**Background**

We are a small builder of packaging machines, making to order for single customers, about 15 machines a year. Our customers pack by hand and still fold and glue their cartons at a bench. They need an automatic carton erector: it takes flat blanks, opens them, folds and hot-melt glues the bottom, and delivers open-topped cases.

**Goals**

- Erect 400 cases an hour, one shift a day, 2,000 hours a year.
- Hold at least 150 blanks. One person tops them up while the machine runs.
- Press each glued bottom with 900 N.
- Change between case heights of 165 and 200 mm without tools.
- Production cost of no more than EUR 60,000 a machine.

**Constraints**

- Case: FEFCO 0200 (bottom flaps only), 400 x 240 mm, usually 170 mm high, with 120 mm flaps and 3 mm board. The flat blank is 640 x 290 mm and weighs about 0.2 kg. Rate whatever handles a single blank or case for 1 kg, and the blank store for 600 N.
- The customer's packing line takes the cases 675 ± 10 mm above the floor.
- The machine carries the customers' usual glue melter: 547 x 322 mm in plan, up to 500 N when full, with four M8 fixings at 337 x 232 mm. It must be refilled from the operator's side.
- Floor space 5.2 x 2.9 m, including everything that swings out in normal use except open doors. Clear height 3.1 m.
- Mass up to 1,500 kg without blanks, to suit the customers' forklifts.
- Supply: 400 V three-phase, up to 7 kW drawn; air at 6 bar, up to 250 litres of free air a minute.
- Packing hall, 5 to 40 °C, dry, with cardboard dust.
- Guarding distances to ISO 13857. Any guard that opens must stop the machine.

**Design reasoning**

**Nine seconds a case**

400 cases an hour allows 9.0 s each. At working speeds, picking a blank takes 1.3 s and opening it and tucking the short flaps 3.4 s. Carrying it to the press, closing, pressing and delivering it takes 5.6 s. Done one after another, that is 10.3 s before any ramps, so a single station working on one case is out. I use three stations that work at the same time, and the slowest sets the pace. Its 5.6 s leaves 3.4 s for ramps and for the glue to set.

**Where 150 blanks fit**

Each folded blank is two boards thick, 6 mm, so 150 need 900 mm. Lying flat, the pile would rest on the blank to be drawn if that came from below, and couldn't be topped up during a run if it came from above. A magazine in line with the machine would add 1.3 m to a length of 4.7 m, which breaks the 5.2 m limit.

So the blanks stand on edge on two belts in front of the right bay, already parallel to the line. The stack is 1,190 mm long and holds 198. Its free end stands 760 mm in front of the gate's hood, where it can be topped up during a run.

The feed motor has a 100:1 worm gear. Its timing belt bears 1,830 N, or 58 Nm at the head shaft. That gives 950 N at the 122 mm belt diameter, more than the 600 N for which the blank store is rated.

**One blank at a time, then off dead centre**

Four cups draw the first blank up through an 8 mm slot. Two blanks are 12 mm thick and can't pass. A shuttle takes the blank 1,030 mm to the opener. It only needs two positions, so it is a rodless air cylinder.

A flat sleeve pulled on one panel may simply stay flat. Two cups on the front arm therefore draw the front ply away as the wing starts to swing. The wing then turns one panel through 90 degrees while two cups hold its neighbour.

I estimate 34 N a cup on board, still to be tested. With a friction of 0.5, even two cups hold 34 N against the 10 N of a 1 kg load.

**Folding and glue**

Two sickles tuck the short flaps, and a sword, then two ploughs, keep them up while the case travels. The ploughs also fold the long flaps halfway, so that the gun can spray their inner faces. The first glue on a case lies open for 0.7 s at 1 m/s until the case is at the press, and the paddles need 0.4 s more.

Wing, paddles and sickles are simple 90 degree swings, so each has a cylinder of 80 mm stroke on a 57 mm crank. The lever is shortest at both ends of the swing, 40 mm. There the 40 mm cylinders still give 662 N x 0.04 m = 26 Nm.

**Pressing with 900 N**

A plunger enters the open top and an anvil rises below. The 50 mm anvil cylinder gives 0.6 N/mm² x 1,963 mm² = 1,178 N, so it stays up.

An air cylinder for the plunger's 830 mm stroke would use about 23 litres more a case, or 150 litres a minute. With the rest of the machine that exceeds 250. The plunger hangs on a mast with a rack and a servo instead. The mast weighs 18 kg, or 177 N, which leaves 723 N x 0.03 m = 21.7 Nm for a gearbox rated at 22 Nm. The 3.1 m ceiling allows a plain mast, with no telescope.

The tie that carries it sees 900 N x 790 mm / 4 = 178 Nm, about 5 MPa of bending in the 80 x 80 x 5 tube. It stands 116 mm behind the plunger's axis, which adds about 1 MPa of shear from twist.

**One gearmotor for five axes**

Transfer, picker reach, picker lift, opener and press all use the same 0.75 kW servo with a 10:1 gearbox and brake. It is larger than some axes need, but it means one drive, one spare part and one flange pattern, which serves the cost aim.

- The horizontal axes use AT10 belts at 200 mm a turn: 22 Nm gives 690 N. At 5 m/s² the transfer (15 kg) needs 75 N, the two opener arms 150 N and the picker (35 kg) 175 N. Drive current is limited to the belt's 1,830 N.
- The vertical axes use racks, because a broken belt would drop the mast. Lifting 20 kg at 5 m/s² takes 296 N; the drive gives 733 N.

The transfer covers 2.66 m a case, or 2,100 km a year, in cardboard dust. That calls for profile rails with sealed ball blocks. At 1 m/s the picker carries 17.5 J into two buffers of 20 J each.

**Changing the height**

Making length and width adjustable would affect the opener, folders, gripper and press, and the brief doesn't ask for it. Only height changes. A crank moves the magazine on two linked Tr 20 x 4 spindles, which lock themselves, so the top of the stack stays at the picker's slot. A handwheel sets the hold-down pad, and a knob locks it.

**Steel frame, aluminium inside**

The frame is 37.5 m of steel tube at 11.4 kg/m, about 430 kg. The 1,500 kg limit allows that, and welded corners carry the press and drive forces without screwed joints. The transfer's long beam is steel tube too. The bed, the cross axes' beams, the opener arms and the masts are aluminium, at a third of steel's weight.

Fifteen machines a year don't pay for moulds or dies, so the shop's pieces are made from stock:

- **Frame:** sawn and MAG welded, then drilled and painted. Welding distorts it, so the bed, the transfer's beam and the cross axes are set on 2 mm peelable shims. Thin walls take rivet nuts.
- **Aluminium bars and plates:** sawn or laser-cut, then drilled, and milled where they need a step or a bevel. Folder cheeks are reamed together with the bed rails and dowelled, which keeps their position after removal.
- **Stainless guards, ploughs and troughs:** laser-cut and bent, with constant thickness and simple bends. Large edges that hands meet are broken 0.3 mm.
- **Panes:** routed 8 mm polycarbonate. Most of their screw holes are oversize, since the panes grow with heat.
- **Round pieces:** axles and drums are turned; folder and wing shafts are sawn from bright bar.

The melter stands on a folded 6 mm steel shelf at the front. Its 500 N acts 174 mm out, which makes 87 Nm. Over 390 mm between the outer screws that is 223 N, shared by two M8 screws.

Bought parts include servos, rails, cylinders, cups, glue gun, outfeed conveyor and the electrical gear.

**Cables that move**

Transfer and reach have energy chains. The wing's vacuum tube loops through the wing's own axis, so the swing doesn't pull it. An emergency stop removes drive torque and dumps the working air, which also relieves the glue pressure. The glue heat stays on.

**Building and servicing**

Frame and feet come first, then bed, folders, shuttle and transfer. Press, opener, picker and magazine follow, then gate, outfeed, melter, cabinet and pendant. The rear and right end panes and the doors go on last. Folders, press and cross axes are built on the bench.

Four door leaves open the middle bay from both sides. The main axes' belts are joined in their clamps, so they can be changed without removing a beam. Eccentric idler axles tension them.

**Check against the brief**

- **400 an hour, 2,000 hours a year:** to be tested; 5.6 s of movement in 9.0 s.
- **150 blanks:** met; about 180 are usable before the stack sensor stops the machine. Some 17 stay behind.
- **Topping up while running:** to be tested. The stack has no follower, so a short one may lean; if it does, a follower that lifts out for loading must be added.
- **600 N of blanks:** the feed drive has the force; sag at the magazine's free end is to be measured.
- **1 kg handling:** to be tested with the cups.
- **900 N:** met by drive and anvil. Friction can use up the margin on the gearbox's continuous 22 Nm, but each press is short and the gearbox's peak is 64 Nm.
- **165 to 200 mm without tools:** met; 148 to 227 mm. The gate must be open to crank the magazine.
- **Floor space:** met; 4.7 x 2.6 m of 5.2 x 2.9 m, with the pendant swung out.
- **Height:** met; 2.81 m of 3.1 m, with the press mast at its top stop.
- **Mass:** estimated at 1,100 kg, while adding up the pieces gives about 1,230 kg. Both are under the limit; to be weighed.
- **Delivery height:** met; 677 mm, within 675 ± 10 mm.
- **Melter:** footprint, fixings and front access met; the shelf's sag is to be tested.
- **7 kW:** to be measured. Ratings add up to 7.4 kW; press and transfer don't run together, which leaves 6.6 kW before the motors' losses. These can use up the other 0.4 kW, so the drives of transfer, opener and picker, which need far less than their ratings, must be limited to suit.
- **Air:** estimated at 29 litres a case, or 193 a minute, plus glue pump and gun; to be measured.
- **Dust and temperature:** the rail blocks and the feed shaft's bearings are sealed and the cabinet fan has a filter, but the folders' bronze bushes are open; to be tested. The 6004 bearings in idlers and tail drums are open too and must be ordered sealed. Whether the fan keeps the drives cool enough in a hall at 40 °C has to be calculated.
- **Opening guards stop the machine:** met; doors and gate have switches. These don't lock the doors, so the time to standstill has yet to be worked out against a hand's reach through an open one.
- **ISO 13857:** missed over the roof. The moving masts and the transfer's belt can be reached there, so before release it needs fixed panes that keep hands from all that moves, sized to the standard. Their height has to be worked out, and how they let the pendant's arm and the cables through and leave the cabinet on the roof within reach. The model doesn't have these panes yet. The shelf's hose window is missed too: it measures 122 x 95 mm, which calls for 850 mm, and the paddles are under 0.5 m away. It must be closed round the hoses.
- **Outfeed:** to be measured. The tunnel is 850 mm long, but that distance only covers openings up to 120 mm, and this one is 248 mm high. A light curtain inside its mouth therefore stops the machine. It is muted only while a case passes, and a case of 165 mm leaves 83 mm above it, which the tunnel's length covers. The curtain's beams are 835 mm from the frame. Less 128 mm for its resolution of 30 mm, a hand at 1.6 m/s takes 0.44 s, and by then everything has to stand still.
- **EUR 60,000:** not costed. The shared gearmotor, two-position cylinders, fixed case length and width, and pieces without special tooling serve it.

design.py (build123d, millimetres) builds the pieces and their assembly, and ends with product, the parts list, where each made piece names the folder of its shop programs. Its other words: bodies: what moves as one, the first standing still; joins: how the copies of a body hold; joints: a tree, each at 0 in the pose drawn; stops: copies that meet at the end of a range; loops: pins that close a linkage; couples: gears, screws, belts and cables; cables: drawn only; order: each copy with the way it comes from, and how far; show: about six seconds of the product at work; carries: the load of its use; yearly: how many are made in a year; spec: the ratings, loads, sizes and flows of such a product; drives: what moves each axis; tools: tool points with their payload; tolerances: datums, sizes and fits that matter, by piece. Part 1 of 7:

FILE: design.py
"""Automatic carton erector with hot-melt bottom sealing.

Blanks stand on the belt magazine at the right. The picker lifts one into the shuttle, which runs it between the
opener arms. The wing opens it, two sickles tuck the short flaps, and the transfer pulls it between two ploughs and past
the glue gun to the press, where paddles shut the long flaps and plunger and anvil squeeze the bottom. A belt takes it out at the left.
x runs along the frame from its left end, y from its front face to the rear, z up from the floor.
"""
import math
from collections import defaultdict, namedtuple
from contextlib import contextmanager
from functools import cache, wraps
from itertools import product as combinations

from build123d import *


RIGHT, REAR, UP = Vector(1, 0, 0), Vector(0, 1, 0), Vector(0, 0, 1)
LEFT, FRONT, DOWN = -RIGHT, -REAR, -UP
CUT = Mode.SUBTRACT


def about(middle, size):
    return middle - size / 2, middle + size / 2


def after(start, size):
    return start, start + size


def before(end, size):
    return end - size, end


def inset(ends, by):
    return ends[0] + by, ends[1] - by


class Span:
    """The room that a piece takes, as three ranges. The piece's own origin is the middle of it."""

    def __init__(self, x, y, z):
        self.x, self.y, self.z = x, y, z = [tuple(sorted(r)) for r in (x, y, z)]
        (self.x0, self.x1), (self.y0, self.y1), (self.z0, self.z1) = x, y, z
        self.size = self.dx, self.dy, self.dz = [b - a for a, b in (x, y, z)]
        self.middle = self.xm, self.ym, self.zm = [(a + b) / 2 for a, b in (x, y, z)]
        self.origin = Pos(-self.xm, -self.ym, -self.zm)

    def but(self, **ranges):
        return Span(**{"x": self.x, "y": self.y, "z": self.z, **ranges})

    def face(self, axis):
        """A sketch plane through the piece's middle, square to the axis, that takes the machine's coordinates."""
        origin = [0 if name == axis else -m for name, m in zip("xyz", self.middle)]
        return Plane(origin, *{"x": (REAR, RIGHT), "y": (RIGHT, FRONT), "z": (RIGHT, UP)}[axis])


# A bent sheet: its room, the axis of its bends, one face as a line with sharp corners, thickness, inside radius
Fold = namedtuple("Fold", "span axis line thickness radius")


# ==================== Sizes
# ---- Screws: pitch, clearance hole, cap head, button head and countersunk head (diameter, height), key
PITCH = {3: 0.5, 4: 0.7, 5: 0.8, 6: 1, 8: 1.25, 10: 1.5, 12: 1.75, 16: 2, 20: 2.5, 22: 1}
CLEARANCE = {3: 3.4, 4: 4.5, 5: 5.5, 6: 6.6, 8: 9, 10: 11, 12: 13.5}
CAP_HEAD = {3: (5.5, 3, 2.5), 4: (7, 4, 3), 5: (8.5, 5, 4), 6: (10, 6, 5), 8: (13, 8, 6), 10: (16, 10, 8)}
BUTTON_HEAD = {4: (7.6, 2.2, 2.5), 5: (9.5, 2.75, 3), 6: (10.5, 3.3, 4), 8: (14, 4.4, 5)}
FLUSH_HEAD = {5: (11.2, 3.1, 3), 6: (13.44, 3.72, 4), 8: (17.92, 4.96, 5), 10: (22.4, 6.2, 6)}
NUT, LOCK_NUT_H = {5: (8, 4.7), 8: (13, 6.8), 16: (24, 8), 20: (30, 10)}, 6.2
WASHER = {4: (12, 1), 5: (15, 1), 6: (18, 1.6), 8: (24, 2), 10: (20, 2)}
WASHER_BORE = {4: 4.3, 5: 5.3, 6: 6.4, 8: 8.4, 10: 10.5}
RIVET_NUT, RIVET_BULGE = {5: 7, 6: 9, 8: 11, 10: 13}, 3  # a wall that is thinner than its screw has a rivet nut of this diameter
PANE_PLAY = 2  # from M5 up a pane's holes are this much wider than their screws, since it grows with heat
SCREW_LENGTHS = (6, 8, 10, 12, 16, 20, 25, 30, 35, 40, 45, 50, 55, 60, 65, 70, 80, 90, 100, 110)
# Screws in moving metal are set with threadlocker. Those through polycarbonate, which it would crack, have a lock nut or a nylon patch instead,
# and are drawn only to 7 MPa under their large washers (M5: 1 Nm); where they carry a load, a steel sleeve takes their pull
SCREW_STANDARD = {"Cap": "ISO4762", "Button": "ISO7380", "Flush": "ISO10642"}
SLEEVE_D = 12
# Two pieces of the shop's are screwed tight and then drilled and reamed together, this much under their dowels; the outer one is eased as much over
DOWEL_FIT = 0.01
# Where one of the two is bought, two dowels stand in one piece; the other has a round hole and a slot, which takes up their distance
LOCATING_DOWEL, SEAT_DEPTH, SLOT_PLAY = (6, 20), 10, 2
# Cut edges that a hand meets are dressed in the flat, where the sheet is too large to tumble. Sawn ends are filed as much, and drawn square
EDGE_BREAK = 0.3
SHIM, SHIM_SIZE = 2, 35  # shims take up what the welded frame strays, wherever a unit spans it

# ---- Materials and finishes
BLUE_STEEL = "mild steel S235", "#164a86 paint"
GREY_STEEL = "mild steel S235", "#a3a299 paint"
ALUMINIUM = "aluminium 6061-T6", "aluminium"
PROFILE = "aluminium 6063-T6", "aluminium"
STAINLESS = "stainless steel 304", "stainless steel"
SHAFT_STEEL = "steel C45", "zinc steel"
CLEAR = "PC", "clear"
ROD_STEEL = "steel C45", "chrome"
ACETAL = "acetal (POM)", "white plastic"

# ---- The case, FEFCO 0200, and its way through the machine.
# Only its height can be set. Rails, opener, folders and press are laid out for this one length and width
CASE_L, CASE_W, CASE_H, FLAP, BOARD = 400, 240, 170, 120, 3
CENTRE_Y, BED_Z = 570, 677
OUTFEED_X, PRESS_X, OPEN_X, MAGAZINE_X = 220, 530, 1550, 2700
CUP_Z = 765
OVERRUN = 5  # each servo axis runs this far past its working places, so that they can be taught


def opposite(y):
    """The same range on the other side of the centre line."""
    return 2 * CENTRE_Y - y[1], 2 * CENTRE_Y - y[0]


# ---- Frame: square tube, MAG welded; it is drilled from templates and painted after welding
TUBE, TUBE_WALL, TUBE_CORNER = 80, 5, 8
POST_X = 0, 870, 2170, 3620
LENGTH, DEPTH, HEIGHT = POST_X[-1] + TUBE, 2 * CENTRE_Y, 1930
SILL_Z, TOP_Z = after(150, TUBE), before(HEIGHT, TUBE)
FRONT_Y, REAR_Y, TIE_Y = (0, TUBE), before(DEPTH, TUBE), (TUBE, DEPTH - TUBE)
END_POST_Z = 80
front_posts = [Span(after(x, TUBE), FRONT_Y, (SILL_Z[0] if x else END_POST_Z, TOP_Z[0])) for x in POST_X]
rear_posts = [post.but(y=REAR_Y) for post in front_posts]
sills = [Span((a + TUBE, b), FRONT_Y, SILL_Z) for a, b in zip(POST_X, POST_X[1:])]
top_rail = Span((0, LENGTH), FRONT_Y, TOP_Z)
roof_ties = [Span(after(x, TUBE), TIE_Y, TOP_Z) for x in POST_X]
SHUTTLE_TIE_X = 3020
floor_ties = [Span(after(x, TUBE), TIE_Y, SILL_Z) for x in (*POST_X, SHUTTLE_TIE_X)]
press_tie = Span((TUBE, POST_X[1]), after(646, TUBE), TOP_Z)
foot_plate = Span(about(0, 74), about(0, 74), (-20, 0))
FOOT_D, FOOT_STEM, FOOT_HEIGHT = 84, 20, 200

# ---- Profile rail guides, size 25: rail 23 x 22, block 48 x 84, 36 high, M6 x 8 deep at 35 x 35
RAIL_W, RAIL_H, RAIL_PITCH, RAIL_SUNK = 23, 22, 60, 9
BLOCK_L, BLOCK_W, GUIDE_H, BLOCK_HOLES, BLOCK_THREAD = 84, 48, 36, 35, 8
# At each end of its range an axis meets a buffer with its plate. The rail runs on further than the buffer gives
BUFFER_D, BUFFER_H, BUFFER_STUD, BUFFER_Z, RAIL_SPARE = 25, 15, (8, 12), 48, 10
end_stop, STOP_HOLES = Span(before(-BUFFER_H, 30), about(0, 45), (0, 65)), 26


def rail_ends(blocks, travel):
    """The ends of a rail on which the blocks at these places travel so far each way."""
    return blocks[0] + travel[0] - BLOCK_L / 2 - RAIL_SPARE, blocks[-1] + travel[1] + BLOCK_L / 2 + RAIL_SPARE


def against_travel(travel):
    return -travel[1], -travel[0]


# ---- Servo gearmotor: 0.75 kW, right-angle planetary gear 10:1; flange 90 square, pilot 60, shaft 20 with a key 6 wide
GEAR_SIZE, GEAR_DEPTH, GEAR_PILOT, GEAR_HOLES, GEAR_PLATE = 90, 100, 60, 71, 20
MOTOR_SIZE, MOTOR_Z, MOTOR_X = 80, -55, (90, 300)
SOCKET_X, SOCKET_L = (120, 160), 28  # power and encoder sockets, M23
SHAFT_D, SHAFT_OUT, KEY_W, KEY_TOP = 20, 55, 6, 12.5
HUB_BORE, HUB_KEYWAY = SHAFT_D + 0.02, (KEY_W + 0.02, KEY_TOP + 0.3)
GEAR_TORQUE, GEAR_PEAK = 22, 64

# ---- AT10 belts, 25 wide, on pulleys of 20 teeth: 200 mm a turn. Their backs are drawn without the teeth
BELT_PITCH, PULLEY_TEETH, BELT_W, BELT_T = 10, 20, 25, 2
BELT_PULL = 1830  # N, what ten teeth bear, on a pulley and at each end in a clamp; the drives' current is limited to it
PULLEY_D, PULLEY_RIM, PULLEY_FLANGE, PULLEY_Z = 61.8, 68, 1, (3, 31)
BELT_Z = sum(PULLEY_Z) / 2
BELT_RUN = (PULLEY_D + BELT_T) / 2
BEARING_BORE, BEARING_RING, BEARING_D, BEARING_W = 20, 27, 42, 12  # 6004
AXLE_TOP, AXLE_HEAD, AXLE_FLATS, AXLE_OFFSET = 34, 26, 22, 3  # a spanner turns the axle about its off-centre screw to tension the belt
CLAMP_L, CLAMP_W, CLAMP_HOLES = PULLEY_TEETH * BELT_PITCH, 26, 40

# ---- Energy chains, 50 x 25, of transfer and reach: the fixed end lies in a trough at mid-stroke, the other on an arm of the carriage
CHAIN_W, CHAIN_H, CHAIN_R, CHAIN_END, TROUGH_T = 50, 25, 75, (45, 4), 2

# ---- Bellows suction cups, 50 across, on a hollow stem M10. They are drawn as they stand under vacuum, 8 shorter than free
CUP_D, CUP_L, CUP_STEM, CUP_PLATE, CUP_NECK = 50, 60, 10, 10, 28

# ---- Cranks of the wing and the four folders: a cylinder of 80 stroke swings each through 90 degrees
CRANK, CRANK_T, HUB_D, CRANK_END_D = 40, 15, 36, 28
STROKE, CYLINDER_SHUT = 2 * CRANK, 260
PIVOT_D, REAR_EYE_W, ROD_EYE_W = 12, 46, 16
PIVOT_THREAD, BARREL_PIVOT_L = (10, 16), 50
BUSH_D, BUSH_L, BUSH_FLANGE = 25, 15, (32, 3)
CRANK_Z = after(BUSH_FLANGE[1] + 0.5, CRANK_T)
PIVOT_SEAT = WASHER[PIVOT_THREAD[0]][1]  # a washer spreads each shoulder's load on the aluminium
CYLINDER_Z = CRANK_Z[1] + PIVOT_SEAT + ROD_EYE_W / 2
PORT_X, PORT_L = (36, 176), 15  # push-in air fittings
PIN_D = 6
AIR_BAR = 6


def thrust(bore, rod_d=0):
    """What a cylinder gives, in N."""
    return round(AIR_BAR * 0.1 * math.pi / 4 * (bore ** 2 - rod_d ** 2))


# ---- Bed: two rails on legs, which carry the folders, the sword and the outfeed belt
bed_rail = Span((0, 2270), (315, 335), (590, 700))
BED_Y, BED_PLATE, BED_SCREW_Z = (bed_rail.y1, opposite(bed_rail.y)[0]), 15, (610, 650)
bed_legs = [Span(after(tie.x1 + SHIM, BED_PLATE), BED_Y, (160, BED_Z - 5)) for tie in floor_ties[:3]]
LEG_SEAT_Z, LEG_STRAP = 455, 50
shuttle_leg = Span(after(floor_ties[4].x1 + SHIM, BED_PLATE), about(CENTRE_Y, 120), (bed_legs[0].z0, LEG_SEAT_Z))

# ---- Folders: each shaft runs in two cheeks
CHEEK_GAP = BED_Y[1] - BED_Y[0] - 2 * BED_PLATE
FOLDER_SHAFT_L = CHEEK_GAP + 2 * BED_PLATE - 2
PADDLE_AXIS = CENTRE_Y - CASE_W / 2 - 35, BED_Z - 32  # y and z
PADDLE_FACE, PADDLE_T, PADDLE_REACH = BED_Z - PADDLE_AXIS[1], 6, (40, 85)
paddle = Span((-PADDLE_REACH[1], -PADDLE_REACH[0]), before(PADDLE_FACE, PADDLE_T), (CRANK_Z[0], CHEEK_GAP - CRANK_Z[0]))
press_cheek = Span(before(PRESS_X - CHEEK_GAP / 2, BED_PLATE), BED_Y, (320, bed_legs[0].z1))
FLAP_WAY_Y, FLAP_WAY_Z = about(CENTRE_Y, CASE_W + 20), 540
# Raised, each sickle's straight shoe lies level with the sword, and the folded short flaps slide from one to the other
SICKLE_Z, SICKLE_OFFSET, SICKLE_W, SICKLE_SHOE = 448, 40, 20, 130
SICKLE_R = BED_Z - SICKLE_Z
sickle_cheek = Span((OPEN_X + SICKLE_OFFSET - CRANK - CYLINDER_SHUT - 20, OPEN_X + 105), before(BED_Y[1], BED_PLATE), (SICKLE_Z - CRANK - 20, 690))

# ---- Anvil, sword, ploughs and glue gun
anvil_bridge = Span(about(PRESS_X, CHEEK_GAP), about(CENTRE_Y, 120), after(330, 20))
ANVIL_STROKE, ANVIL_BORE = 125, 50
anvil = Span(about(PRESS_X, CASE_L - 20), about(CENTRE_Y, 104), before(BED_Z - ANVIL_STROKE, 12))
ANVIL_CYLINDER = 148, 64, anvil.z0 - anvil_bridge.z1
SWORD_X, SWORD_T, SWORD_RAMP = (775, OPEN_X - CASE_L / 2 - 4), 8, (55, 5)  # its nose is the stop for the blank that the shuttle brings
sword = Fold(Span(SWORD_X, about(CENTRE_Y, 40), before(BED_Z, SWORD_T + SWORD_RAMP[1])), "y",
             [(SWORD_X[0], BED_Z - SWORD_T), (SWORD_X[1] - SWORD_RAMP[0], BED_Z - SWORD_T), (SWORD_X[1], BED_Z - SWORD_T - SWORD_RAMP[1])], SWORD_T, 12)
sword_post = Span(after(bed_legs[1].x1, 40), sword.span.y, (LEG_SEAT_Z - LEG_STRAP, BED_Z - SWORD_T))
glue_gun = Span(after(sword_post.x1, 60), about(CENTRE_Y, 44), (540, 664))
GUN_BLOCK_Z = glue_gun.z0 + 25
gun_jacket = Span((glue_gun.x0 + 10, glue_gun.x1 + 3), inset(glue_gun.y, -3), (GUN_BLOCK_Z, 630))
NOZZLE_AT, NOZZLE_SLOPE, NOZZLE_L = (14, 650), 0.6, 34  # from the centre line, and z
# The ploughs fold the long flaps halfway: so these take the glue, and carry the short ones where the sword ends
PLOUGH_X, PLOUGH_Y, PLOUGH_T = (620, 1090, 1300), (CENTRE_Y - 145, CENTRE_Y - 56), 6
plough = Fold(Span(PLOUGH_X[::2], PLOUGH_Y, about(600, 40)), "z", [(PLOUGH_X[2], PLOUGH_Y[0]), (PLOUGH_X[1], PLOUGH_Y[1]), (PLOUGH_X[0], PLOUGH_Y[1])], PLOUGH_T, 8)
plough_stays = [Span(about(x, 20), (BED_Y[0], PLOUGH_Y[1] - PLOUGH_T), about(plough.span.zm, 20)) for x in (830, 1050)]

# ---- Shuttle: a slot that carries the flat blank from the picker to the opener
SHUTTLE_STROKE = MAGAZINE_X - (CASE_L + CASE_W) / 2 - (OPEN_X - CASE_L / 2)
BLANK_END_X, BLANK_FOOT_Z = MAGAZINE_X + (CASE_L + CASE_W) / 2, BED_Z + BOARD - FLAP
shuttle_slider = Span(after(BLANK_END_X - 70, 200), about(CENTRE_Y, 76), (LEG_SEAT_Z + 35, LEG_SEAT_Z + 80))
shuttle_cylinder = Span((shuttle_slider.x0 - SHUTTLE_STROKE - 50, shuttle_slider.x1 + 50), about(CENTRE_Y, 60), after(LEG_SEAT_Z, 60))
shuttle_spine = Span((BLANK_END_X - 620, shuttle_slider.x1), about(CENTRE_Y, 12), (shuttle_slider.z1, 720))
shuttle_cheek = Fold(Span((shuttle_spine.x0, BLANK_END_X - 10), (CENTRE_Y - 30, shuttle_spine.y0), (shuttle_spine.z0 + 2, 695)), "x",
                     [(shuttle_spine.y0, shuttle_spine.z0 + 2), (shuttle_spine.y0, 660), (CENTRE_Y - 26, 695)], 1.5, 2)

# ---- Transfer: a carriage under the long beam, drawn by a belt on top of it
TRANSFER = -OVERRUN, OPEN_X - OUTFEED_X + OVERRUN
long_beam, BEAM_WALL, BEAM_CORNER = Span((10, 2330), about(305, 80), (1560, 1660)), 6, 9
HANGER, HANGER_WALL = 80, 10
hangers = [Span(after(tie.x1 + SHIM, HANGER), after(long_beam.y1, HANGER), (long_beam.z0, HEIGHT)) for tie in roof_ties[:3]]
TRANSFER_BLOCKS = 200, 440
TRANSFER_RAIL = rail_ends(TRANSFER_BLOCKS, TRANSFER)
# The rail's two seats are stitch-welded under the beam and then milled flat, one set true to the other, with a shoulder for the rail
rail_seat, SEAT_T = Span(before(sum(TRANSFER_RAIL) / 2, 14 * RAIL_PITCH), about(long_beam.ym, 45), before(long_beam.z0, 10)), 8
carriage = Span((140, 570), (244, long_beam.y1), before(long_beam.z0 - SEAT_T - GUIDE_H, 15))
grip_bar = Span((110, 565), about(long_beam.ym, 30), (855, 895))
uprights = [Span(after(x, 60), grip_bar.y, (grip_bar.z1, carriage.z0)) for x in (255, 505)]
TRANSFER_BELT_Y, TRANSFER_PULLEYS = 300, (100, 1740)
LINK_TOP = long_beam.z1 + GUIDE_H
LINK_TIP, PULLEY_DROP = 60, 4
belt_link = Fold(Span(after(carriage.x0 + (CLAMP_L - LINK_TIP) / 2, 140), (carriage.y0 - 4, 280), (carriage.z0, LINK_TOP + 4)), "x",
                 [(carriage.y0, carriage.z0), (carriage.y0, LINK_TOP), (280, LINK_TOP)], 4, 5)
drive_plate = Span(about(TRANSFER_PULLEYS[1], 110), (TRANSFER_BELT_Y - 50, long_beam.y1 + 25), after(long_beam.z1 + 2 * BELT_Z + PULLEY_DROP, GEAR_PLATE))
drive_stand = Span(drive_plate.x, (long_beam.y1, drive_plate.y1), (long_beam.z0, drive_plate.z0))
CHAIN_Y, CHAIN_Z = 113, after(1590, 2 * CHAIN_R)
long_trough = Fold(Span((POST_X[1] + 10, POST_X[2] + TUBE - 10), (TUBE, CHAIN_Y + 31), (CHAIN_Z[0] - TROUGH_T, CHAIN_Z[0] + 70)), "x",
                   [(TUBE, CHAIN_Z[0] + 70), (TUBE, CHAIN_Z[0] - TROUGH_T), (CHAIN_Y + 31, CHAIN_Z[0] - TROUGH_T), (CHAIN_Y + 31, CHAIN_Z[0] + 28)], TROUGH_T, 2)
chain_arm = Fold(Span(uprights[1].x, (CHAIN_Y - CHAIN_W / 2, carriage.y0), (carriage.z0, CHAIN_Z[1])), "x",
                 [(carriage.y0, carriage.z0), (carriage.y0, CHAIN_Z[1]), (CHAIN_Y - CHAIN_W / 2, CHAIN_Z[1])], 4, 5)

# ---- Gripper: two rows of cups keep the front wall upright, and a finger along each end wall keeps the case square
GRIP_STROKE, GRIP_BORE, GRIP_CYLINDER = 80, 20, (84, 36, 136)
GRIP_CUPS = [(OUTFEED_X + x, z) for x, z in ((-130, 740), (-75, 787), (75, 787), (130, 740))]
FINGER_W, FINGER_PLAY, FINGER_LEAD_IN, FINGER_FOOT, GRIP_NECK = 12, 0.5, (8, 30), 14, (72, 820)
grip_plate = Span(about(OUTFEED_X, CASE_L + 2 * (FINGER_PLAY + FINGER_W)), before(CENTRE_Y - CASE_W / 2 - GRIP_STROKE - CUP_L, CUP_PLATE), (725, grip_bar.z0 - 3))
finger = Span(after(grip_plate.x0, 45), (grip_plate.y1, CENTRE_Y - CASE_W / 2 - 6), after(796, 15))
grip_mount = Span(about(OUTFEED_X, 70), before(grip_bar.y0, 100), after(grip_bar.z0, 20))

# ---- Masts of press and picker: a rail and a module 2 rack on a bar; a pinion of 30 teeth drives it
MAST_W, MAST_T, MAST_OFFSET = 60, 40, 16
RACK_W, RACK_H, PINION_D, PINION_Z = 18, 20, 60, (13, 35)
RACK_Y = after(BLOCK_W / 2 + 2, RACK_W)
PINION_Y = RACK_Y[1] + PINION_D / 2
PILOT_BORE = GEAR_PILOT + 0.02  # the gearbox's pilot, the rail's datum pins and the rack's dowels set the mesh

# ---- Press: the plunger can go one board deeper than the two layers of the bottom, and stops on them at 900 N
PRESS, PRESS_AXIS_Z, PRESS_BLOCKS = (-825, OVERRUN), 1790, (-35, 55)
press_head = Span((375, 620), before(press_tie.y0, GEAR_PLATE), (1712, HEIGHT))
PRESS_PLAY, PRESS_LEAD_IN, PRESS_CORNER = 1.5, 12, 14  # its bevel leads it into the case, which it then holds square
press_plate = Span(about(PRESS_X, CASE_L - 2 * (BOARD + PRESS_PLAY)), about(CENTRE_Y, CASE_W - 2 * (BOARD + PRESS_PLAY)), after(BED_Z + BOARD - PRESS[0], 15))
PRESS_RAIL = rail_ends(PRESS_BLOCKS, against_travel(PRESS))
PRESS_RACK = -PRESS[1] - 30, 30 - PRESS[0]
press_mast = Span(about(PRESS_X, MAST_W), before(press_head.y0 - GUIDE_H, MAST_T), (press_plate.z1, press_head.z1 - PRESS[0] - end_stop.x0 + 5))
press_cover = Span(press_head.x, before(press_mast.y0 - 12, 3), (press_head.z0, 1900))
SPACER_D, SPACER_L = 16, press_head.y0 - press_cover.y1
SIGHT_AT, SIGHT_D, SIGHT_RING = (492, 1805), 56, (90, 10)

# ---- Cross axes of opener and picker: a plate, bought milled flat, between two posts, with a belt between two rails.
# The upper rail lies against two datum pins; the carriage sets the lower one parallel before it is screwed tight
CROSS_HEIGHT, CROSS_RAILS, CROSS_PULLEYS, BRACKET_T = 210, 150, (150, 990), 15
opener_beam = Span(after(2020, GEAR_PLATE), inset(TIE_Y, SHIM + BRACKET_T), about(1430, CROSS_HEIGHT))
picker_beam = Span(after(3550, GEAR_PLATE), opener_beam.y, about(1535, CROSS_HEIGHT))
opener_bracket = Span((opener_beam.x0 - 8, POST_X[2] + TUBE - 10), before(opener_beam.y0, BRACKET_T), opener_beam.z)
picker_bracket = Span((picker_beam.x0 - end_stop.dz, POST_X[3] + TUBE - 10), opener_bracket.y, picker_beam.z)

# ---- Opener: the front arm backs the blank; the rear arm carries the cups and the wing.
# Two cups on the front arm draw the blank's front ply off dead centre as the wing starts, and are vented after 20 mm
SPREAD = -30, CASE_W // 2 - BOARD + OVERRUN
WING_X, WING_Y = OPEN_X + CASE_L / 2, CENTRE_Y + CASE_W / 2
rear_beam = Span((1450, 1995), after(WING_Y + CUP_L + 12, 20), (955, 1075))
front_beam = rear_beam.but(y=opposite(rear_beam.y))
rear_arm = Span(before(opener_beam.x0 - GUIDE_H, 20), after(rear_beam.y1, 100), (720, opener_beam.z1 + 5))
front_arm = rear_arm.but(y=opposite(rear_arm.y))
SPREAD_RAIL = rail_ends([front_arm.ym], SPREAD)
counter_plate = Fold(Span((1510, 1775), (front_beam.y1, CENTRE_Y - CASE_W / 2), (815, 1010)), "x",
                     [(CENTRE_Y - CASE_W / 2, 815), (CENTRE_Y - CASE_W / 2, 865), (front_beam.y1 + 3, 905), (front_beam.y1 + 3, 1010)], 3, 4)
suction_plate = Span((1415, 1695), (WING_Y + CUP_L, rear_beam.y0), (725, 1040))
wing_lug = Span((WING_X - CRANK - CYLINDER_SHUT - 16, 1620), (WING_Y - CRANK - 16, rear_beam.y1), after(rear_beam.z1, CRANK_T))
wing_housing = Span(about(WING_X, 60), (WING_Y - 28, rear_beam.y0), before(wing_lug.z1, 100))
wing_arm = Span((WING_X - HUB_D / 2, 1945), (WING_Y - HUB_D / 2, WING_Y + CUP_L), before(wing_housing.z0 - CRANK_Z[0], CRANK_T))
wing_plate = Span((WING_X + 45, wing_arm.x1), after(wing_arm.y1, CUP_PLATE), (suction_plate.z0, wing_arm.z1))
parting_plate = Span(wing_plate.x, opposite(suction_plate.y), suction_plate.z)
WING_SHAFT_L = wing_housing.dz + 2 * CRANK_Z[1]

# ---- Hold-down: a pad on a spindle keeps the case down while the sickles rise; a knob locks the spindle
HOLD_AT, HOLD_PAD, HOLD_THREAD = (1330, 485), (90, 18), 16
LOCK_THREAD, LOCK_L, LOCK_TIP = 6, 25, 5
HANDWHEEL_D, HANDWHEEL_Z, HANDWHEEL_HUB = 200, 977, 34
HOLD_PAD_Z = BED_Z + BOARD + CASE_H + 2
hold_bracket = Span((HOLD_AT[0] - 25, front_beam.x0 + 55), (front_beam.y0, HOLD_AT[1] + 25), before(front_beam.z0, 20))
HOLD_RANGE = hold_bracket.z1 - HANDWHEEL_Z, hold_bracket.z0 - HOLD_PAD_Z - HOLD_PAD[1] - NUT[HOLD_THREAD][1]

# ---- Outfeed: a belt takes the finished case out through a tunnel, which passes the tallest case and keeps a hand 850 from what moves
OUTFEED_BELT, ROLLER_D, ROLLER_STUB, ROLLER_X = (300, 2), 50, 12, (-835, 260)
conveyor, CONVEYOR_SIDE = Span(inset(ROLLER_X, -ROLLER_D / 2), about(CENTRE_Y, 350), about(BED_Z - OUTFEED_BELT[1] - ROLLER_D / 2, 44)), 20
CONVEYOR_SCREW_X = 125, 220
TUNNEL_Z, TUNNEL_T, TUNNEL_HOLE = (645, HOLD_PAD_Z + HOLD_RANGE[1] + 16), 1.5, 5.8  # ISO 273 coarse, for a long row of M5
tunnel = Fold(Span((-850, 0), inset(conveyor.y, -TUNNEL_T), (TUNNEL_Z[0], TUNNEL_Z[1] + TUNNEL_T)), "x",
              [(conveyor.y0, TUNNEL_Z[0]), (conveyor.y0, TUNNEL_Z[1]), (conveyor.y1, TUNNEL_Z[1]), (conveyor.y1, TUNNEL_Z[0])], TUNNEL_T, 2)
# A light curtain stands inside the tunnel's mouth. Two beams between its bars' arms see a case on its way out, and mute it
CURTAIN_BAR, CURTAIN_LEADS = (30, 20), [tunnel.span.x0 + x for x in (65, 45)]
curtain_bar = Span(after(tunnel.span.x0, 230), after(conveyor.y0, CURTAIN_BAR[1]), (BED_Z, TUNNEL_Z[1] - 3))

# ---- Picker: the mast rides on the right cross axis and carries the suction bar
STACK_FACE_Y, PICK_CUP_Z = 130, 910
REACH, LIFT = (-OVERRUN, CENTRE_Y + BOARD - STACK_FACE_Y + OVERRUN), (CUP_Z - PICK_CUP_Z - OVERRUN, 255)
PICK_CUP_X = [MAGAZINE_X + x for x in (-220, -95, 30, 200)]  # clear of the crease between the two panels
pick_plate = Span(about(MAGAZINE_X, 520), after(CENTRE_Y + BOARD + CUP_L, CUP_PLATE), (PICK_CUP_Z - 28, 985))
pick_bar = Span((pick_plate.x0, picker_beam.x0 - 2 * GUIDE_H - GEAR_PLATE), after(pick_plate.y1, 30), before(pick_plate.z1, 50))
lift_mast = Span(before(pick_bar.x1, MAST_T), after(pick_bar.y0, MAST_W), (pick_bar.z1, 2230))
pick_gusset = Span((pick_bar.x1 - 190, pick_bar.x1), pick_plate.y, (pick_bar.z0, 1090))
LIFT_AXIS_Z, LIFT_BLOCKS = 1740, (-205, 5)
LIFT_RAIL = rail_ends(LIFT_BLOCKS, against_travel(LIFT))
LIFT_RACK = -LIFT[1] - 30, 30 - LIFT[0]
LIFT_RAIL_Y = lift_mast.ym + MAST_OFFSET
lift_head = Span(before(picker_beam.x0 - GUIDE_H, GEAR_PLATE), (picker_beam.y0 + BUFFER_H + REACH[1], 786), (picker_beam.z0, 1800))
REACH_BLOCKS_Y = inset(lift_head.y, BLOCK_L / 2 + 2)
REACH_RAIL_Y = rail_ends(REACH_BLOCKS_Y, against_travel(REACH))
REACH_CHAIN_X, REACH_CHAIN_Z = 3660, before(lift_head.z1, 2 * CHAIN_R)
short_trough = Fold(Span((picker_beam.x1, REACH_CHAIN_X + 32), (190, lift_head.y1), about(REACH_CHAIN_Z[0] - TROUGH_T, 60)), "y",
                    [(picker_beam.x1 + TROUGH_T, REACH_CHAIN_Z[0] - 32), (picker_beam.x1 + TROUGH_T, REACH_CHAIN_Z[0] - TROUGH_T),
                     (REACH_CHAIN_X + 32, REACH_CHAIN_Z[0] - TROUGH_T), (REACH_CHAIN_X + 32, REACH_CHAIN_Z[0] + 28)], TROUGH_T, 2)
picker_chain_arm = Fold(Span((lift_head.x1, REACH_CHAIN_X + CHAIN_W / 2), before(lift_head.y1, 60), before(lift_head.z1, 55)), "y",
                        [(lift_head.x1 + 4, lift_head.z1 - 55), (lift_head.x1 + 4, lift_head.z1 - 4), (REACH_CHAIN_X + CHAIN_W / 2, lift_head.z1 - 4)], 4, 5)

# ---- Magazine: two belts on rails, cantilevered from a cross beam that two spindles raise and lower
BLANK_X, STACK_END_Y, BELT_TOP = about(MAGAZINE_X, CASE_L + CASE_W), -1060, 640
DRUM_D, DRUM_W, FLAT_BELT = 120, 48, (45, 2)
DRUM_Z, TAIL_Y, HEAD_Y = BELT_TOP - FLAT_BELT[1] - DRUM_D / 2, -1270, 150
near_rail, MAGAZINE_WALL = Span(after(BLANK_X[0] - 2, 50), (TAIL_Y + 70, HEAD_Y - 70), before(BELT_TOP - FLAT_BELT[1] - 5, 100)), 6
far_rail = near_rail.but(x=[2 * MAGAZINE_X - x for x in near_rail.x])
wear_strip = Span(about(near_rail.xm, FLAT_BELT[0]), near_rail.y, after(near_rail.z1, 5))
side_guide = Span(before(near_rail.x0, 3), (TAIL_Y + 60, -25), (590, 665))
GUIDE_HOLES = 60  # pitch of the row of sight holes
GUIDE_HOLE_D = 8
fork = Span(before(near_rail.x0, 10), (TAIL_Y - 52, near_rail.y0 + 120), about(DRUM_Z, 104))
FORK_SCREW_Y, RAIL_SCREW_Z, FORK_SLOT = (near_rail.y0 + 35, near_rail.y0 + 95), 570, 14
head_cheek = Span(before(near_rail.x0, 12), (-15, HEAD_Y + 65), (near_rail.z0, 760))
# The stop bar is a U: the first blank leans on its two lips, and the picker draws it up between them and the stack
STOP_LIP = 30
stop_bar = Span((near_rail.x0, far_rail.x1), after(STACK_FACE_Y, 12), (BELT_TOP + 6, 890))
FLANGE_BOLTS, FLANGE_HEIGHT = 90, 32
WORM_Y = -420
worm_plate = Span(after(2290, 10), (WORM_Y - 110, WORM_Y + 55), about(DRUM_Z, 100))
# The spacer is as high as the plate and so shuts the belt guard's front end; its rebate clears the side guide
worm_spacer = Span((worm_plate.x1, near_rail.x0), after(worm_plate.y0, 60), worm_plate.z)
spacer_rebate = worm_spacer.but(x=(side_guide.x0 - 1, worm_spacer.x1), z=(side_guide.z0 - 2, worm_spacer.z1))
WORM_SCREW_Y, WORM_SCREW_Z, WORM_SLOT = inset(worm_spacer.y, 15), near_rail.z0 + 32, 6
# The guard's flanges leave slots of under 8 mm to the rail and the side guide, to ISO 13857
GUARD_X, GUARD_TOP_X, GUARD_Z = (worm_plate.x0, near_rail.x0 - 1), side_guide.x0 - 6, (worm_plate.z0 - 2, worm_plate.z1 + 3)
belt_guard = Fold(Span(GUARD_X, (worm_spacer.y1 + 2, HEAD_Y + 45), GUARD_Z), "y",
                  [(GUARD_X[1], GUARD_Z[0]), (GUARD_X[0], GUARD_Z[0]), (GUARD_X[0], GUARD_Z[1]), (GUARD_TOP_X, GUARD_Z[1])], 1.5, 2)
HEAD_SHAFT_X = worm_plate.x1, far_rail.x1 + head_cheek.dx + FLANGE_HEIGHT + 6
KEY_L, KEY_SUNK = 25, 3.5
KEY_X = worm_plate.x1 + BELT_Z, near_rail.xm, far_rail.xm

BAY_X = (POST_X[2] + POST_X[3] + TUBE) / 2
SPINDLES_APART = 1375
lift_base = Span(about(BAY_X - SPINDLES_APART / 2, 60), (-20, 0), (250, 780))
ROD_X, GUIDE_ROD_Y, SPINDLE_Y, ARM_T = lift_base.xm, -167, -265, 25
GUIDE_ROD_D = SHAFT_D - 0.05  # as ground; its hard chrome brings it to 20 f7
lift_arms = [Span(lift_base.x, (SPINDLE_Y - 45, lift_base.y0), z) for z in (after(lift_base.z0, ARM_T), before(lift_base.z1, ARM_T))]
low_slide = Span(about(ROD_X, 50), (-330, -70), (440, 520))
high_slide = Span(low_slide.x, (-200, low_slide.y1), (low_slide.z1, 665))
cross_end = Span(after(low_slide.x1, 15), inset(low_slide.y, 5), inset(low_slide.z, 2))
cross_beam = Span((cross_end.x1, 2 * BAY_X - cross_end.x1), (-290, -140), about(low_slide.zm, 50))
CROSS_BEAM_WALL = 4, 6  # wall and corner
rail_lug = Span(after(near_rail.x1, 10), inset(cross_beam.y, 8), (cross_beam.z1, near_rail.z1 - 8))
CROSS_SCREW_Y = -95, -215, -310
SPINDLE_NUT, SPINDLE_LEAD, SPINDLE_WAY = (50, 80, 30), 4, 22
SPINDLE_Z = lift_base.z0 - 32, lift_base.z1 + CRANK_Z[1]
JOURNAL_D, SMALL_BUSH_D, SMALL_FLANGE = 15, 21, 27  # the nut, 16 in its bore, goes on over the spindle's top end
# An idler in a slot tensions the belt between the spindles; drawn back, it gives 10 mm of slack to lift the belt over the flanges
TENSIONER_AT, TENSIONER_SLOT = (110, 46), (10, 60)
idler_lug = Span((lift_base.x1, ROD_X + TENSIONER_AT[0] + 25), (SPINDLE_Y - 5, SPINDLE_Y + 80), after(lift_base.z0 + 2, 10))
MAGAZINE_LIFT = lift_arms[0].z1 + BUSH_FLANGE[1] - (low_slide.z0 - SPINDLE_NUT[2]), lift_arms[1].z0 - high_slide.z1 - BUSH_FLANGE[1]


def other_post(span):
    """The same room at the magazine bay's right post."""
    return span.but(x=[2 * BAY_X - x for x in span.x])


def against(plate, x, way):
    """The plate's room when it lies against a face at x, on the side given."""
    return plate.but(x=(x, x + way.X * plate.dx))


# ---- Guards: polycarbonate panes and doors
PANE_T, PANE_Z, HINGE_Z = 8, (212, 1862), (290, 1037, 1784)
HINGE_LEAF, HINGE_H, HINGE_AXIS, HINGE_GAP, HINGE_HOLES = 38, 50, 16, 6, (27, 32)
DOORS_X = (POST_X[1] + TUBE + POST_X[2]) / 2
door_leaf = Span((POST_X[1] + TUBE + 4, DOORS_X - 2.5), (-PANE_T, 0), PANE_Z)
HANDLE_X, HANDLE_HOLES, HANDLE_W, HANDLE_OUT = DOORS_X - 60, 132, 22, 46
CATCH_X, CATCH_Z, CATCH, SWITCH_Z, SWITCH = DOORS_X - 52, inset(PANE_Z, 30), (56, 12, 18), 1878, (36, PANE_T, 26)
shelf_pane = Span((TUBE + 2, POST_X[1] - 8), door_leaf.y, (650, TOP_Z[0] - 2))
rear_panes = [Span(x, after(DEPTH, PANE_T), PANE_Z) for x in ((20, POST_X[1] + 30), (POST_X[2] + 50, LENGTH - 20))]
end_pane = Span((-PANE_T, 0), inset((0, DEPTH), 20), (PANE_Z[0], TOP_Z[0] - 5))
OUTFEED_OPENING = inset(tunnel.span.y, -2), (conveyor.z0 - 9, tunnel.span.z1 + 2)
STOP_BOX, STOP_BOX_EARS, STOP_BOX_Z = (72, 60), (88, 4), 1200  # emergency stops at the outfeed and beside the rear doors
STOP_BOXES = {"Outfeed pane": (end_pane.x0, 200, STOP_BOX_Z), "Picker pane": (2850, rear_panes[1].y1, STOP_BOX_Z)}

# ---- Guards round the stack: a fixed pane beside and under the magazine, and a skirt and a wing that rise and sink with it.
# The stack fills what they leave; a safety sensor stops the machine before its end passes the pane
infill_pane, INFILL_X, INFILL_Z = Span((front_posts[2].x1 + 3, POST_X[3] - 3), (0, PANE_T), (SILL_Z[1] + 8, 955)), far_rail.x1 + head_cheek.dx + 4, 378
guard_post = Span(after(INFILL_X + 5, 15), after(PANE_T, 40), (SILL_Z[1], 950))
STACK_SENSOR_Z = 800
skirt_pane = Span((lift_base.x1 + 6.5, INFILL_X + 12), (-18, -18 + PANE_T), (280, cross_beam.z1 - 5))
TONGUE_X, TONGUE_Y = inset((near_rail.x1, far_rail.x0), 20), -190
skirt = Fold(Span((cross_end.x1 + 4, skirt_pane.x1), (TONGUE_Y, skirt_pane.y1 + 2), (cross_beam.z1 - 35, BELT_TOP - 8)), "x",
             [(TONGUE_Y, BELT_TOP - 8), (TONGUE_Y, cross_beam.z1), (skirt_pane.y1, cross_beam.z1), (skirt_pane.y1, cross_beam.z1 - 35)], 2, 2)
guard_wing = Fold(Span((skirt_pane.x0, head_cheek.x0), (skirt_pane.y1, 95), (GUARD_Z[1] + 5, 995)), "z",
                  [(skirt_pane.x0, skirt_pane.y1), (head_cheek.x0, skirt_pane.y1), (head_cheek.x0, 95)], 2, 2)

# ---- Gate over the magazine: a pane that slides in two slotted posts, lifted by a cylinder to load blanks.
# It sinks by its 286 N of weight against 1.7 bar that stay under the piston, and so closes with 107 N
GATE_POST, GATE_SLOT, GATE_BAR, GATE_STROKE, GATE_BORE = 45, (9, 12.5), 30, 300, (40, 16)
gate_posts = [Span(about(x, GATE_POST), (-GATE_POST, 0), (790, HEIGHT + 5)) for x in about(BAY_X, 1394)]
GATE_X = gate_posts[0].x1, gate_posts[1].x0
gate_pane = Span(inset(GATE_X, 1.5 - GATE_SLOT[1]), about(gate_posts[0].ym, PANE_T), (935, 1330))
gate_bars = [Span(inset(GATE_X, 2), before(gate_pane.y0, GATE_BAR), about(z, GATE_BAR)) for z in (955, 1200, 1315)]
hood_bar = Span(about(BAY_X + 45, 1220), after(-300, GATE_BAR), after(gate_bars[2].z0, 60))
hood_pane = Span(hood_bar.x, after(hood_bar.y1, PANE_T), (1010, hood_bar.z1))
hood_arms = [Span(about(x, GATE_BAR), (hood_pane.y1, gate_bars[2].y0), gate_bars[2].z) for x in inset(hood_bar.x, 25)]
upper_pane = Span(inset(GATE_X, 2), door_leaf.y, (gate_bars[2].z0, TOP_Z[0] + 24))
pane_bar = Span(inset((front_posts[2].x1, POST_X[3]), 4), after(0, GATE_BAR), gate_bars[2].z)  # it backs the upper pane's lower edge
pane_cleat = Span(after(front_posts[2].x1, GATE_BAR), (0, 40), before(pane_bar.z0, 60))
GATE_SCREW_X = gate_bars[0].x0 + 15, 2480, 2920, 3250, gate_bars[0].x1 - 15
# The blade lies just over the stack, whose height is set to it, and leaves a slot for one blank: it holds the second one down
BLADE_Z, BLADE_SLOT = BELT_TOP + FLAP + CASE_H + 3, 2 * BOARD + 2
gauge_blade = Fold(Span(about(MAGAZINE_X, 520), (gate_pane.y1, STACK_FACE_Y - BLADE_SLOT), (BLADE_Z, gate_bars[0].z1)), "x",
                   [(gate_pane.y1, gate_bars[0].z1), (gate_pane.y1, BLADE_Z), (STACK_FACE_Y - BLADE_SLOT, BLADE_Z)], 3, 4)
gate_valve = Span(about(2760, 90), after(TUBE, 30), about(top_rail.zm, 44))
GATE_BARREL_Z = 1660, 2180
gate_clamp = Span(about(BAY_X, 80), (gate_bars[2].ym - 29, 0), inset((upper_pane.z1, HEIGHT), 8))

# ---- Shelf, melter and what hangs under them
shelf = Fold(Span((35, 905), (-385, 0), (165, 640)), "x", [(0, 165), (0, 640), (-385, 640)], 6, 8)
APRON_Y = -shelf.thickness
MELTER_AT, MELTER_W, MELTER_D, MELTER_BASE = (293, -335, shelf.span.z1), 547, 322, 45
KEYPAD, TANK_GAUGE, AIR_GAUGE = ((52, 153), (193, 293)), (281, 342), (398, 23)
junction_box = Span((85, 235), before(APRON_Y, 75), (470, 610))
GLAND_BLOCK = (160, 215), (-62, -20), (420, junction_box.z0)
air_unit = Span((335, 700), before(APRON_Y, 62), (445, 500))
BOWL_X, DUMP_X, PRESSURE_SWITCH_X = 428, 515, 662
GATE_AIR_X, GLUE_AIR_X = 472, (590, 615)  # branches ahead of the dump valve, and behind it
RISER_WINDOW, HOSE_WINDOW, MELTER_WINDOW = ((90, 170), (500, 550)), ((740, 862), (345, 440)), ((690, 815), (-190, -70))
WINDOW_CORNER, LINER_T = 10, 2

# ---- Wire trays: on the top rails, up the end post, and under the magazine
TRAY_W, TRAY_H, TRAY_WIRE, TRAY_HOOPS, TRAY_CLIP = 86, 55, 4, 100, 8
ROOF_TRAY, RISER_TRAY, LOW_TRAY = (95, 1775), (240, 1540), 1420  # start and length
ROOF_CLIPS, RISER_CLIPS, LOW_CLIPS = (-740, 0, 740), (-640, 0, 640), about(0, SPINDLES_APART)

# ---- Valves and sensors
valve_terminal = Span((1000, 1260), after(opposite(bed_rail.y)[1], 70), (600, 690))
sensor_box = Span((1955, 2025), before(bed_rail.y0, 30), (600, 700))
EYE, LENS_Z = (20, 12, 50), 15
LUG_T, LUG_L, EARTH_X = 2, 22, 280  # earth lugs

# ---- Control cabinet on the roof: a bent shell, two welded ends and a screwed cover
CABINET_X, CABINET_Y, CABINET_Z, CABINET_T, CABINET_LIP = (20, 1280), (850, 1080), (HEIGHT, 2250), 2.5, 28
cabinet = Fold(Span(inset(CABINET_X, CABINET_T), CABINET_Y, CABINET_Z), "x",
               [(CABINET_Y[0], CABINET_Z[0] + CABINET_LIP), (CABINET_Y[0], CABINET_Z[0]), (CABINET_Y[1], CABINET_Z[0]),
                (CABINET_Y[1], CABINET_Z[1]), (CABINET_Y[0], CABINET_Z[1]), (CABINET_Y[0], CABINET_Z[1] - CABINET_LIP)], CABINET_T, 2.5)
fan_end, cable_end = [cabinet.span.but(x=x) for x in (after(CABINET_X[0], CABINET_T), before(CABINET_X[1], CABINET_T))]
cabinet_cover = Span(CABINET_X, before(CABINET_Y[0], 2), (CABINET_Z[0] + 2, CABINET_Z[1]))
# What is inside
mounting_plate = Span((110, 1235), before(CABINET_Y[1] - CABINET_T, 6), (1995, 2216))
PANEL_Y, DEVICE_Z, DRIVE_TAB = mounting_plate.y0, 2020, (3, 16)
DRIVE_SIZE, DRIVE_PITCH, INVERTER_DEPTH = (70, 170, 175), 85, 140
DRIVE_X = {axis: 165 + k * DRIVE_PITCH for k, axis in enumerate(("lift", "reach", "press", "spread", "transfer", "feed"))}
DIN_X, DIN_Z = (640, 1230), 2080
DIN_DEVICES = {"Breaker": (54, 75, 90), "Contactor": (45, 95, 85), "Power supply": (60, 125, 110), "Safety relay": (22, 115, 100),
               "Controller": (110, 80, 100), "Terminal row": (170, 60, 60)}
SUPPLY_BOARD, BOARD_AT, BOARD_HOLES, BOARD_SPACER = (100, 56, 1.6), (1140, 2172), (92, 48), 6
BOARD_INLET_X, BOARD_OUTLET_X, BOARD_TERMINAL_Y = -35, (-17, -1, 15, 31), SUPPLY_BOARD[1] / 2 - 6
CABINET_EARTH_X = 1160
FAN_AT, FAN_SIZE, FAN_HOLES = (960, 2090), 150, 128
ENTRY, ENTRY_LIP, DRIVE_RUN_Z = (120, 50), 5, 1970
FLOOR_WINDOW = about(DRIVE_X["press"], ENTRY[0]), about(920, ENTRY[1])
DRIVE_WINDOW, TERMINAL_WINDOW = (about(1002, ENTRY[0]), about(DRIVE_RUN_Z, ENTRY[1])), (about(925, ENTRY[0]), about(DIN_Z, ENTRY[1]))

# ---- Pendant on its arm
ARM_TUBE, ARM_WALL, ARM_CORNER, ARM_Z, PENDANT_Y = 60, 4, 5, 2020, -520
ARM_X, ELBOW_REACH, SPIGOT_L, SPIGOT_BORE = roof_ties[3].xm, 45, 40, 36
arm_tube = Span(about(ARM_X, ARM_TUBE), (PENDANT_Y + ELBOW_REACH, CENTRE_Y - ELBOW_REACH), after(ARM_Z + 5, ARM_TUBE))
drop_tube = Span(arm_tube.x, about(PENDANT_Y, ARM_TUBE), (1800, ARM_Z))
PENDANT_SIZE, PENDANT_Z, PENDANT_CAP, PENDANT_WALL, NECK_BORE = (100, 350), (1353, 1740), 12, 14, 24
SCREEN_Z, STOP_AT = PENDANT_Z[1] - 160, (90, PENDANT_Z[0] + 65)

CASE_X = 1250
CASE_WAY = CASE_X + CASE_L / 2 + 20 - conveyor.x0

# ---- Cables and hoses
ORANGE, GREEN, GREY, BLACK, CREAM, BLUE, YELLOW = [colour + " rubber" for colour in ("#e0561a", "#4c8a2a", "#77776a", "#1d1c1a", "#c9c4a8", "#2d6fc0", "#e2c018")]
EARTH = "yellow green rubber"
EXIT_X, RISER_Z, UNDER_ROOF_Z = CABINET_X[1] + 50, sum(RISER_WINDOW[1]) / 2, TOP_Z[0] - 35
TRAY_Z, OVER_TRAY_Z, REAR_TRAY_Y = HEIGHT + 18, HEIGHT + TRAY_H + 12, DEPTH - 2 - TRAY_W / 2
IN_TRAY_X, DOWN_POST_X, UNDER_SILL_Z = EXIT_X + 380, POST_X[2] + TUBE + 50, SILL_Z[0] - 10


# ==================== Features that many pieces share
pieces, holes, dowel_slots = {}, defaultdict(list), defaultdict(list)
Drilling = namedtuple("Drilling", "at along d depth tap tap_depth countersink blind reamed together", defaults=(0, 0, 0, False, False, False))


def piece_name(function):
    return function.__name__[5:].replace("_", " ").capitalize()


def made(stock):
    """Lists a piece that the shop makes."""
    def listed(function):
        pieces[piece_name(function)] = {"folder": function.__name__[5:], "material": stock[0], "finish": stock[1]}
        return cache(function)
    return listed


def bought(name, finish=None, grams=None, **more):
    """Lists a standard part, or a part of a unit that is sold as such."""
    def listed(function):
        given = {"bought": name, "finish": finish, "grams": grams, **more}
        pieces[piece_name(function)] = {key: value for key, value in given.items() if value}
        return cache(function)
    return listed


def edges_broken(thickness, open_holes=0):
    """Breaks the outline and the windows of a cut sheet, and its open holes of the given diameter, on both of its sides."""
    def dressed(function):
        @wraps(function)
        def piece():
            with BuildPart() as part:
                add(function())
                sides = [face for face in part.faces() if 2 * face.area > thickness * sum(edge.length for edge in face.edges())]
                rims = [edge for face in sides for edge in face.edges() if not edge.is_closed or math.isclose(2 * edge.radius, open_holes)]
                chamfer([edge for edge in rims if rims.count(edge) == 1], EDGE_BREAK)
            return part.part
        return piece
    return dressed


def stud(d, z0, z1, pitch=None):
    """A male thread along z, for a bought part's list."""
    return {"male": True, "d": d, "pitch": pitch or PITCH[d], "from": [0, 0, z0], "to": [0, 0, z1]}

def block(x, y, z, mode=Mode.ADD):
    room = Span(x, y, z)
    with Locations(tuple(room.middle)):
        return Box(*room.size, mode=mode)


def rod(d, x=0, y=0, z=0, mode=Mode.ADD):
    """A cylinder along the axis that is given as a range."""
    axis = [isinstance(v, tuple) for v in (x, y, z)].index(True)
    start, end = (x, y, z)[axis]
    with Locations(tuple((start + end) / 2 if k == axis else v for k, v in enumerate((x, y, z)))):
        return Cylinder(d / 2, abs(end - start), rotation=((0, 90, 0), (90, 0, 0), (0, 0, 0))[axis], mode=mode)


def turned(*outline, mode=Mode.ADD):
    """Revolves an outline of (diameter, z) about z."""
    with BuildSketch(Plane.XZ, mode=Mode.PRIVATE) as half:
        with BuildLine():
            Polyline(*[(d / 2, z) for d, z in outline], close=True)
        make_face()
    return add(revolve(half.sketch, Axis.Z, mode=Mode.PRIVATE), mode=mode)


def outline(points, radius=0, mode=Mode.ADD):
    """A polygon in the open sketch, with all corners rounded."""
    shape = Face(Wire.make_polygon([(u, v, 0) for u, v in points]))
    shape = shape if shape.normal_at().Z > 0 else Face(Wire.make_polygon([(u, v, 0) for u, v in points[::-1]]))
    add(shape.fillet_2d(radius, shape.vertices()) if radius else shape, mode=mode)


def window(u, v, radius=0, mode=Mode.ADD):
    """A rectangle between two ranges in the open sketch."""
    outline([(u[0], v[0]), (u[1], v[0]), (u[1], v[1]), (u[0], v[1])], radius, mode)


def disc(d, *centres, mode=Mode.ADD):
    with Locations(*centres):
        Circle(d / 2, mode=mode)


def link(a, b, width, mode=Mode.ADD):
    """A bar with round ends from a to b in the open sketch."""
    with Locations(((a[0] + b[0]) / 2, (a[1] + b[1]) / 2)):
        SlotCenterToCenter(math.dist(a, b), width, math.degrees(math.atan2(b[1] - a[1], b[0] - a[0])), mode=mode)


def socket(across_flats, z):
    """A hexagon socket along z."""
    with BuildSketch(Plane.XY.offset(z[0]), mode=Mode.PRIVATE) as key:
        RegularPolygon(across_flats / 2, 6, major_radius=False)
    extrude(key.sketch, z[1] - z[0], mode=CUT)


def screw_holes(piece):
    """The piece's share of every screwed or pinned joint: clearance holes, countersinks, tapped holes, dowel slots."""
    for mouth in dowel_slots[piece]:
        with BuildSketch(mouth, mode=Mode.PRIVATE) as slot:
            SlotCenterToCenter(SLOT_PLAY, LOCATING_DOWEL[0] + DOWEL_FIT)
        extrude(slot.sketch, SEAT_DEPTH, mouth.z_dir, mode=CUT)
    tools = []
    for hole in holes[piece]:
        radius, half = hole.d / 2, [(0, 0)]
        if hole.countersink:
            half += [(hole.countersink / 2, 0), (radius, hole.countersink / 2 - radius)]
        elif hole.tap and hole.blind:
            half += [(hole.tap / 2, 0), (hole.tap / 2, hole.tap_depth), (radius, hole.tap_depth)]
        else:
            radius = hole.tap / 2 or radius
            half += [(radius, 0)]
        half += [(radius, hole.depth), (0, hole.depth + 0.6 * radius * hole.blind)]
        tool = Solid.revolve(Face(Wire.make_polygon([(r, 0, z) for r, z in half])), 360, Axis.Z)
        tools.append(tool.moved(Location(Plane(hole.at, z_dir=hole.along))))
    if tools:
        add(tools, mode=CUT)


def flat_bar(piece, span):
    """A sawn length of flat or square bar with its holes."""
    with BuildPart() as part:
        Box(*span.size)
        screw_holes(piece)
    return part.part


def box_tube(piece, span, wall, corner):
    """A sawn length of box section with its holes."""
    axis = span.size.index(max(span.size))
    width, height = (span.size[k] for k in range(3) if k != axis)
    with BuildPart() as part:
        with BuildSketch((Plane.YZ, Plane.XZ, Plane.XY)[axis]):
            RectangleRounded(width, height, corner)
            RectangleRounded(width - 2 * wall, height - 2 * wall, corner - wall, mode=CUT)
        extrude(amount=span.size[axis] / 2, both=True)
        screw_holes(piece)
    return part.part


def flat_plate(piece, span, corner=5, bores=()):
    """A rectangular plate with round corners, bores (diameter, u, v in the machine's coordinates) and its holes."""
    axis = span.size.index(min(span.size))
    with BuildPart() as part:
        with BuildSketch(span.face("xyz"[axis])):
            window(*[r for k, r in enumerate((span.x, span.y, span.z)) if k != axis], corner)
            for d, u, v in bores:
                disc(d, (u, v), mode=CUT)
        extrude(amount=span.size[axis] / 2, both=True)
        screw_holes(piece)
    return part.part


def fold_section(fold):
    """The section of a bent sheet in the open sketch. Its line is the sheet's right-hand face, with sharp corners."""
    line = [Vector(*p) for p in fold.line]
    ways = [(b - a).normalized() for a, b in zip(line, line[1:])]
    sides = [Vector(-w.Y, w.X) for w in (ways[0], *ways, ways[-1])]
    other = [p + (a + b) * (fold.thickness / (1 + a.dot(b))) for p, a, b in zip(line, sides, sides[1:])]
    shape = Face(Wire.make_polygon(line + other[::-1]))
    for a, b, right, left in zip(ways, ways[1:], line[1:], other[1:]):
        inner, outer = (left, right) if a.cross(b).Z > 0 else (right, left)
        for corner, radius in ((outer, fold.radius + fold.thickness), (inner, fold.radius)):
            shape = shape.fillet_2d(radius, [shape.vertices().sort_by_distance(corner)[0]])
    add(shape)


def bent_sheet(piece, fold):
    """A rectangular blank, bent along one axis, with its holes."""
    with BuildPart() as part:
        with BuildSketch(fold.span.face(fold.axis)):
            fold_section(fold)
        extrude(amount=fold.span.size["xyz".index(fold.axis)] / 2, both=True)
        screw_holes(piece)
    return part.part


def cut_window(span, axis, u, v, at, radius=5):
    """A window through the wall of a bent sheet that lies at that place on the axis."""
    with BuildSketch(span.face(axis), mode=Mode.PRIVATE) as opening:
        window(u, v, radius)
    shift = [at - middle if name == axis else 0 for name, middle in zip("xyz", span.middle)]
    extrude(opening.sketch.moved(Pos(*shift)), 10, both=True, mode=CUT)


# ==================== Pieces
# ---- Standard parts
@cache
def make_screw(kind, d, length):
    across, high, key = {"Cap": CAP_HEAD, "Button": BUTTON_HEAD, "Flush": FLUSH_HEAD}[kind][d]
    head = {"Cap": [(d, 0), (across, 0), (across, 0.9 * high), (0.9 * across, high), (0, high)],
            "Button": [(d, 0), (across, 0), (across, 0.15 * high), (0.82 * across, 0.65 * high), (0.52 * across, high), (0, high)],
            "Flush": [(d, -high), (across, 0), (0, 0)]}[kind]
    with BuildPart() as part:
        turned((0, -length), (d - 1, -length), (d, 0.5 - length), *head)
        socket(key, before(head[-1][1], 0.55 * high))
    return part.part


@cache
def make_rivet_nut(d, wall):
    """As set, with its bulge behind the wall."""
    body, thread = RIVET_NUT[d], -wall - RIVET_BULGE
    with BuildPart() as part:
        turned((d + 0.5, 0), (body + 1, 0), (body, -0.5), (body, -wall), (body + 3, -wall), (body + 3, -wall - 1.5), (body, -wall - 1.5),
               (body, thread - d), (d, thread - d), (d, thread), (d + 0.5, thread))
    return part.part


def nut(d):
    across, high = NUT[d]
    with BuildPart() as part:
        with BuildSketch():
            RegularPolygon(across / 2, 6, major_radius=False)
            Circle(d / 2, mode=CUT)
        extrude(amount=high)
    return part.part


def washer(d):
    across, high = WASHER[d]
    with BuildPart() as part:
        turned((WASHER_BORE[d], 0), (across, 0), (across, high), (WASHER_BORE[d], high))
    return part.part


@bought("large washer ISO 7093 for M4", "zinc steel", 0.8)
def make_washer_m4():
    return washer(4)


@bought("large washer ISO 7093 for M5", "zinc steel", 1.2)
def make_washer_m5():
    return washer(5)


@bought("large washer ISO 7093 for M6", "zinc steel", 2.8)
def make_washer_m6():
    return washer(6)


@bought("large washer ISO 7093 for M8", "zinc steel", 6.2)
def make_washer_m8():
    return washer(8)


@bought("ISO7089 M10")
def make_washer_m10():
    return washer(10)


@bought("ISO4032 M5")
def make_nut_m5():
    return nut(5)


@bought("ISO7040 M5")
def make_lock_nut_m5():
    with BuildPart() as part:
        add(nut(5))
        turned((5, NUT[5][1]), (7.5, NUT[5][1]), (6.4, LOCK_NUT_H), (5, LOCK_NUT_H))
    return part.part


@bought("ISO4032 M8")
def make_nut_m8():
    return nut(8)


@bought("ISO4035 M16")
def make_nut_m16():
    return nut(16)


@bought("ISO4035 M20")
def make_nut_m20():
    return nut(20)


@cache
def make_dowel(d, length):
    with BuildPart() as part:
        turned((0, 0), (0.8 * d, 0), (d, 0.1 * d), (d, length - 0.1 * d), (0.8 * d, length), (0, length))
    return part.part
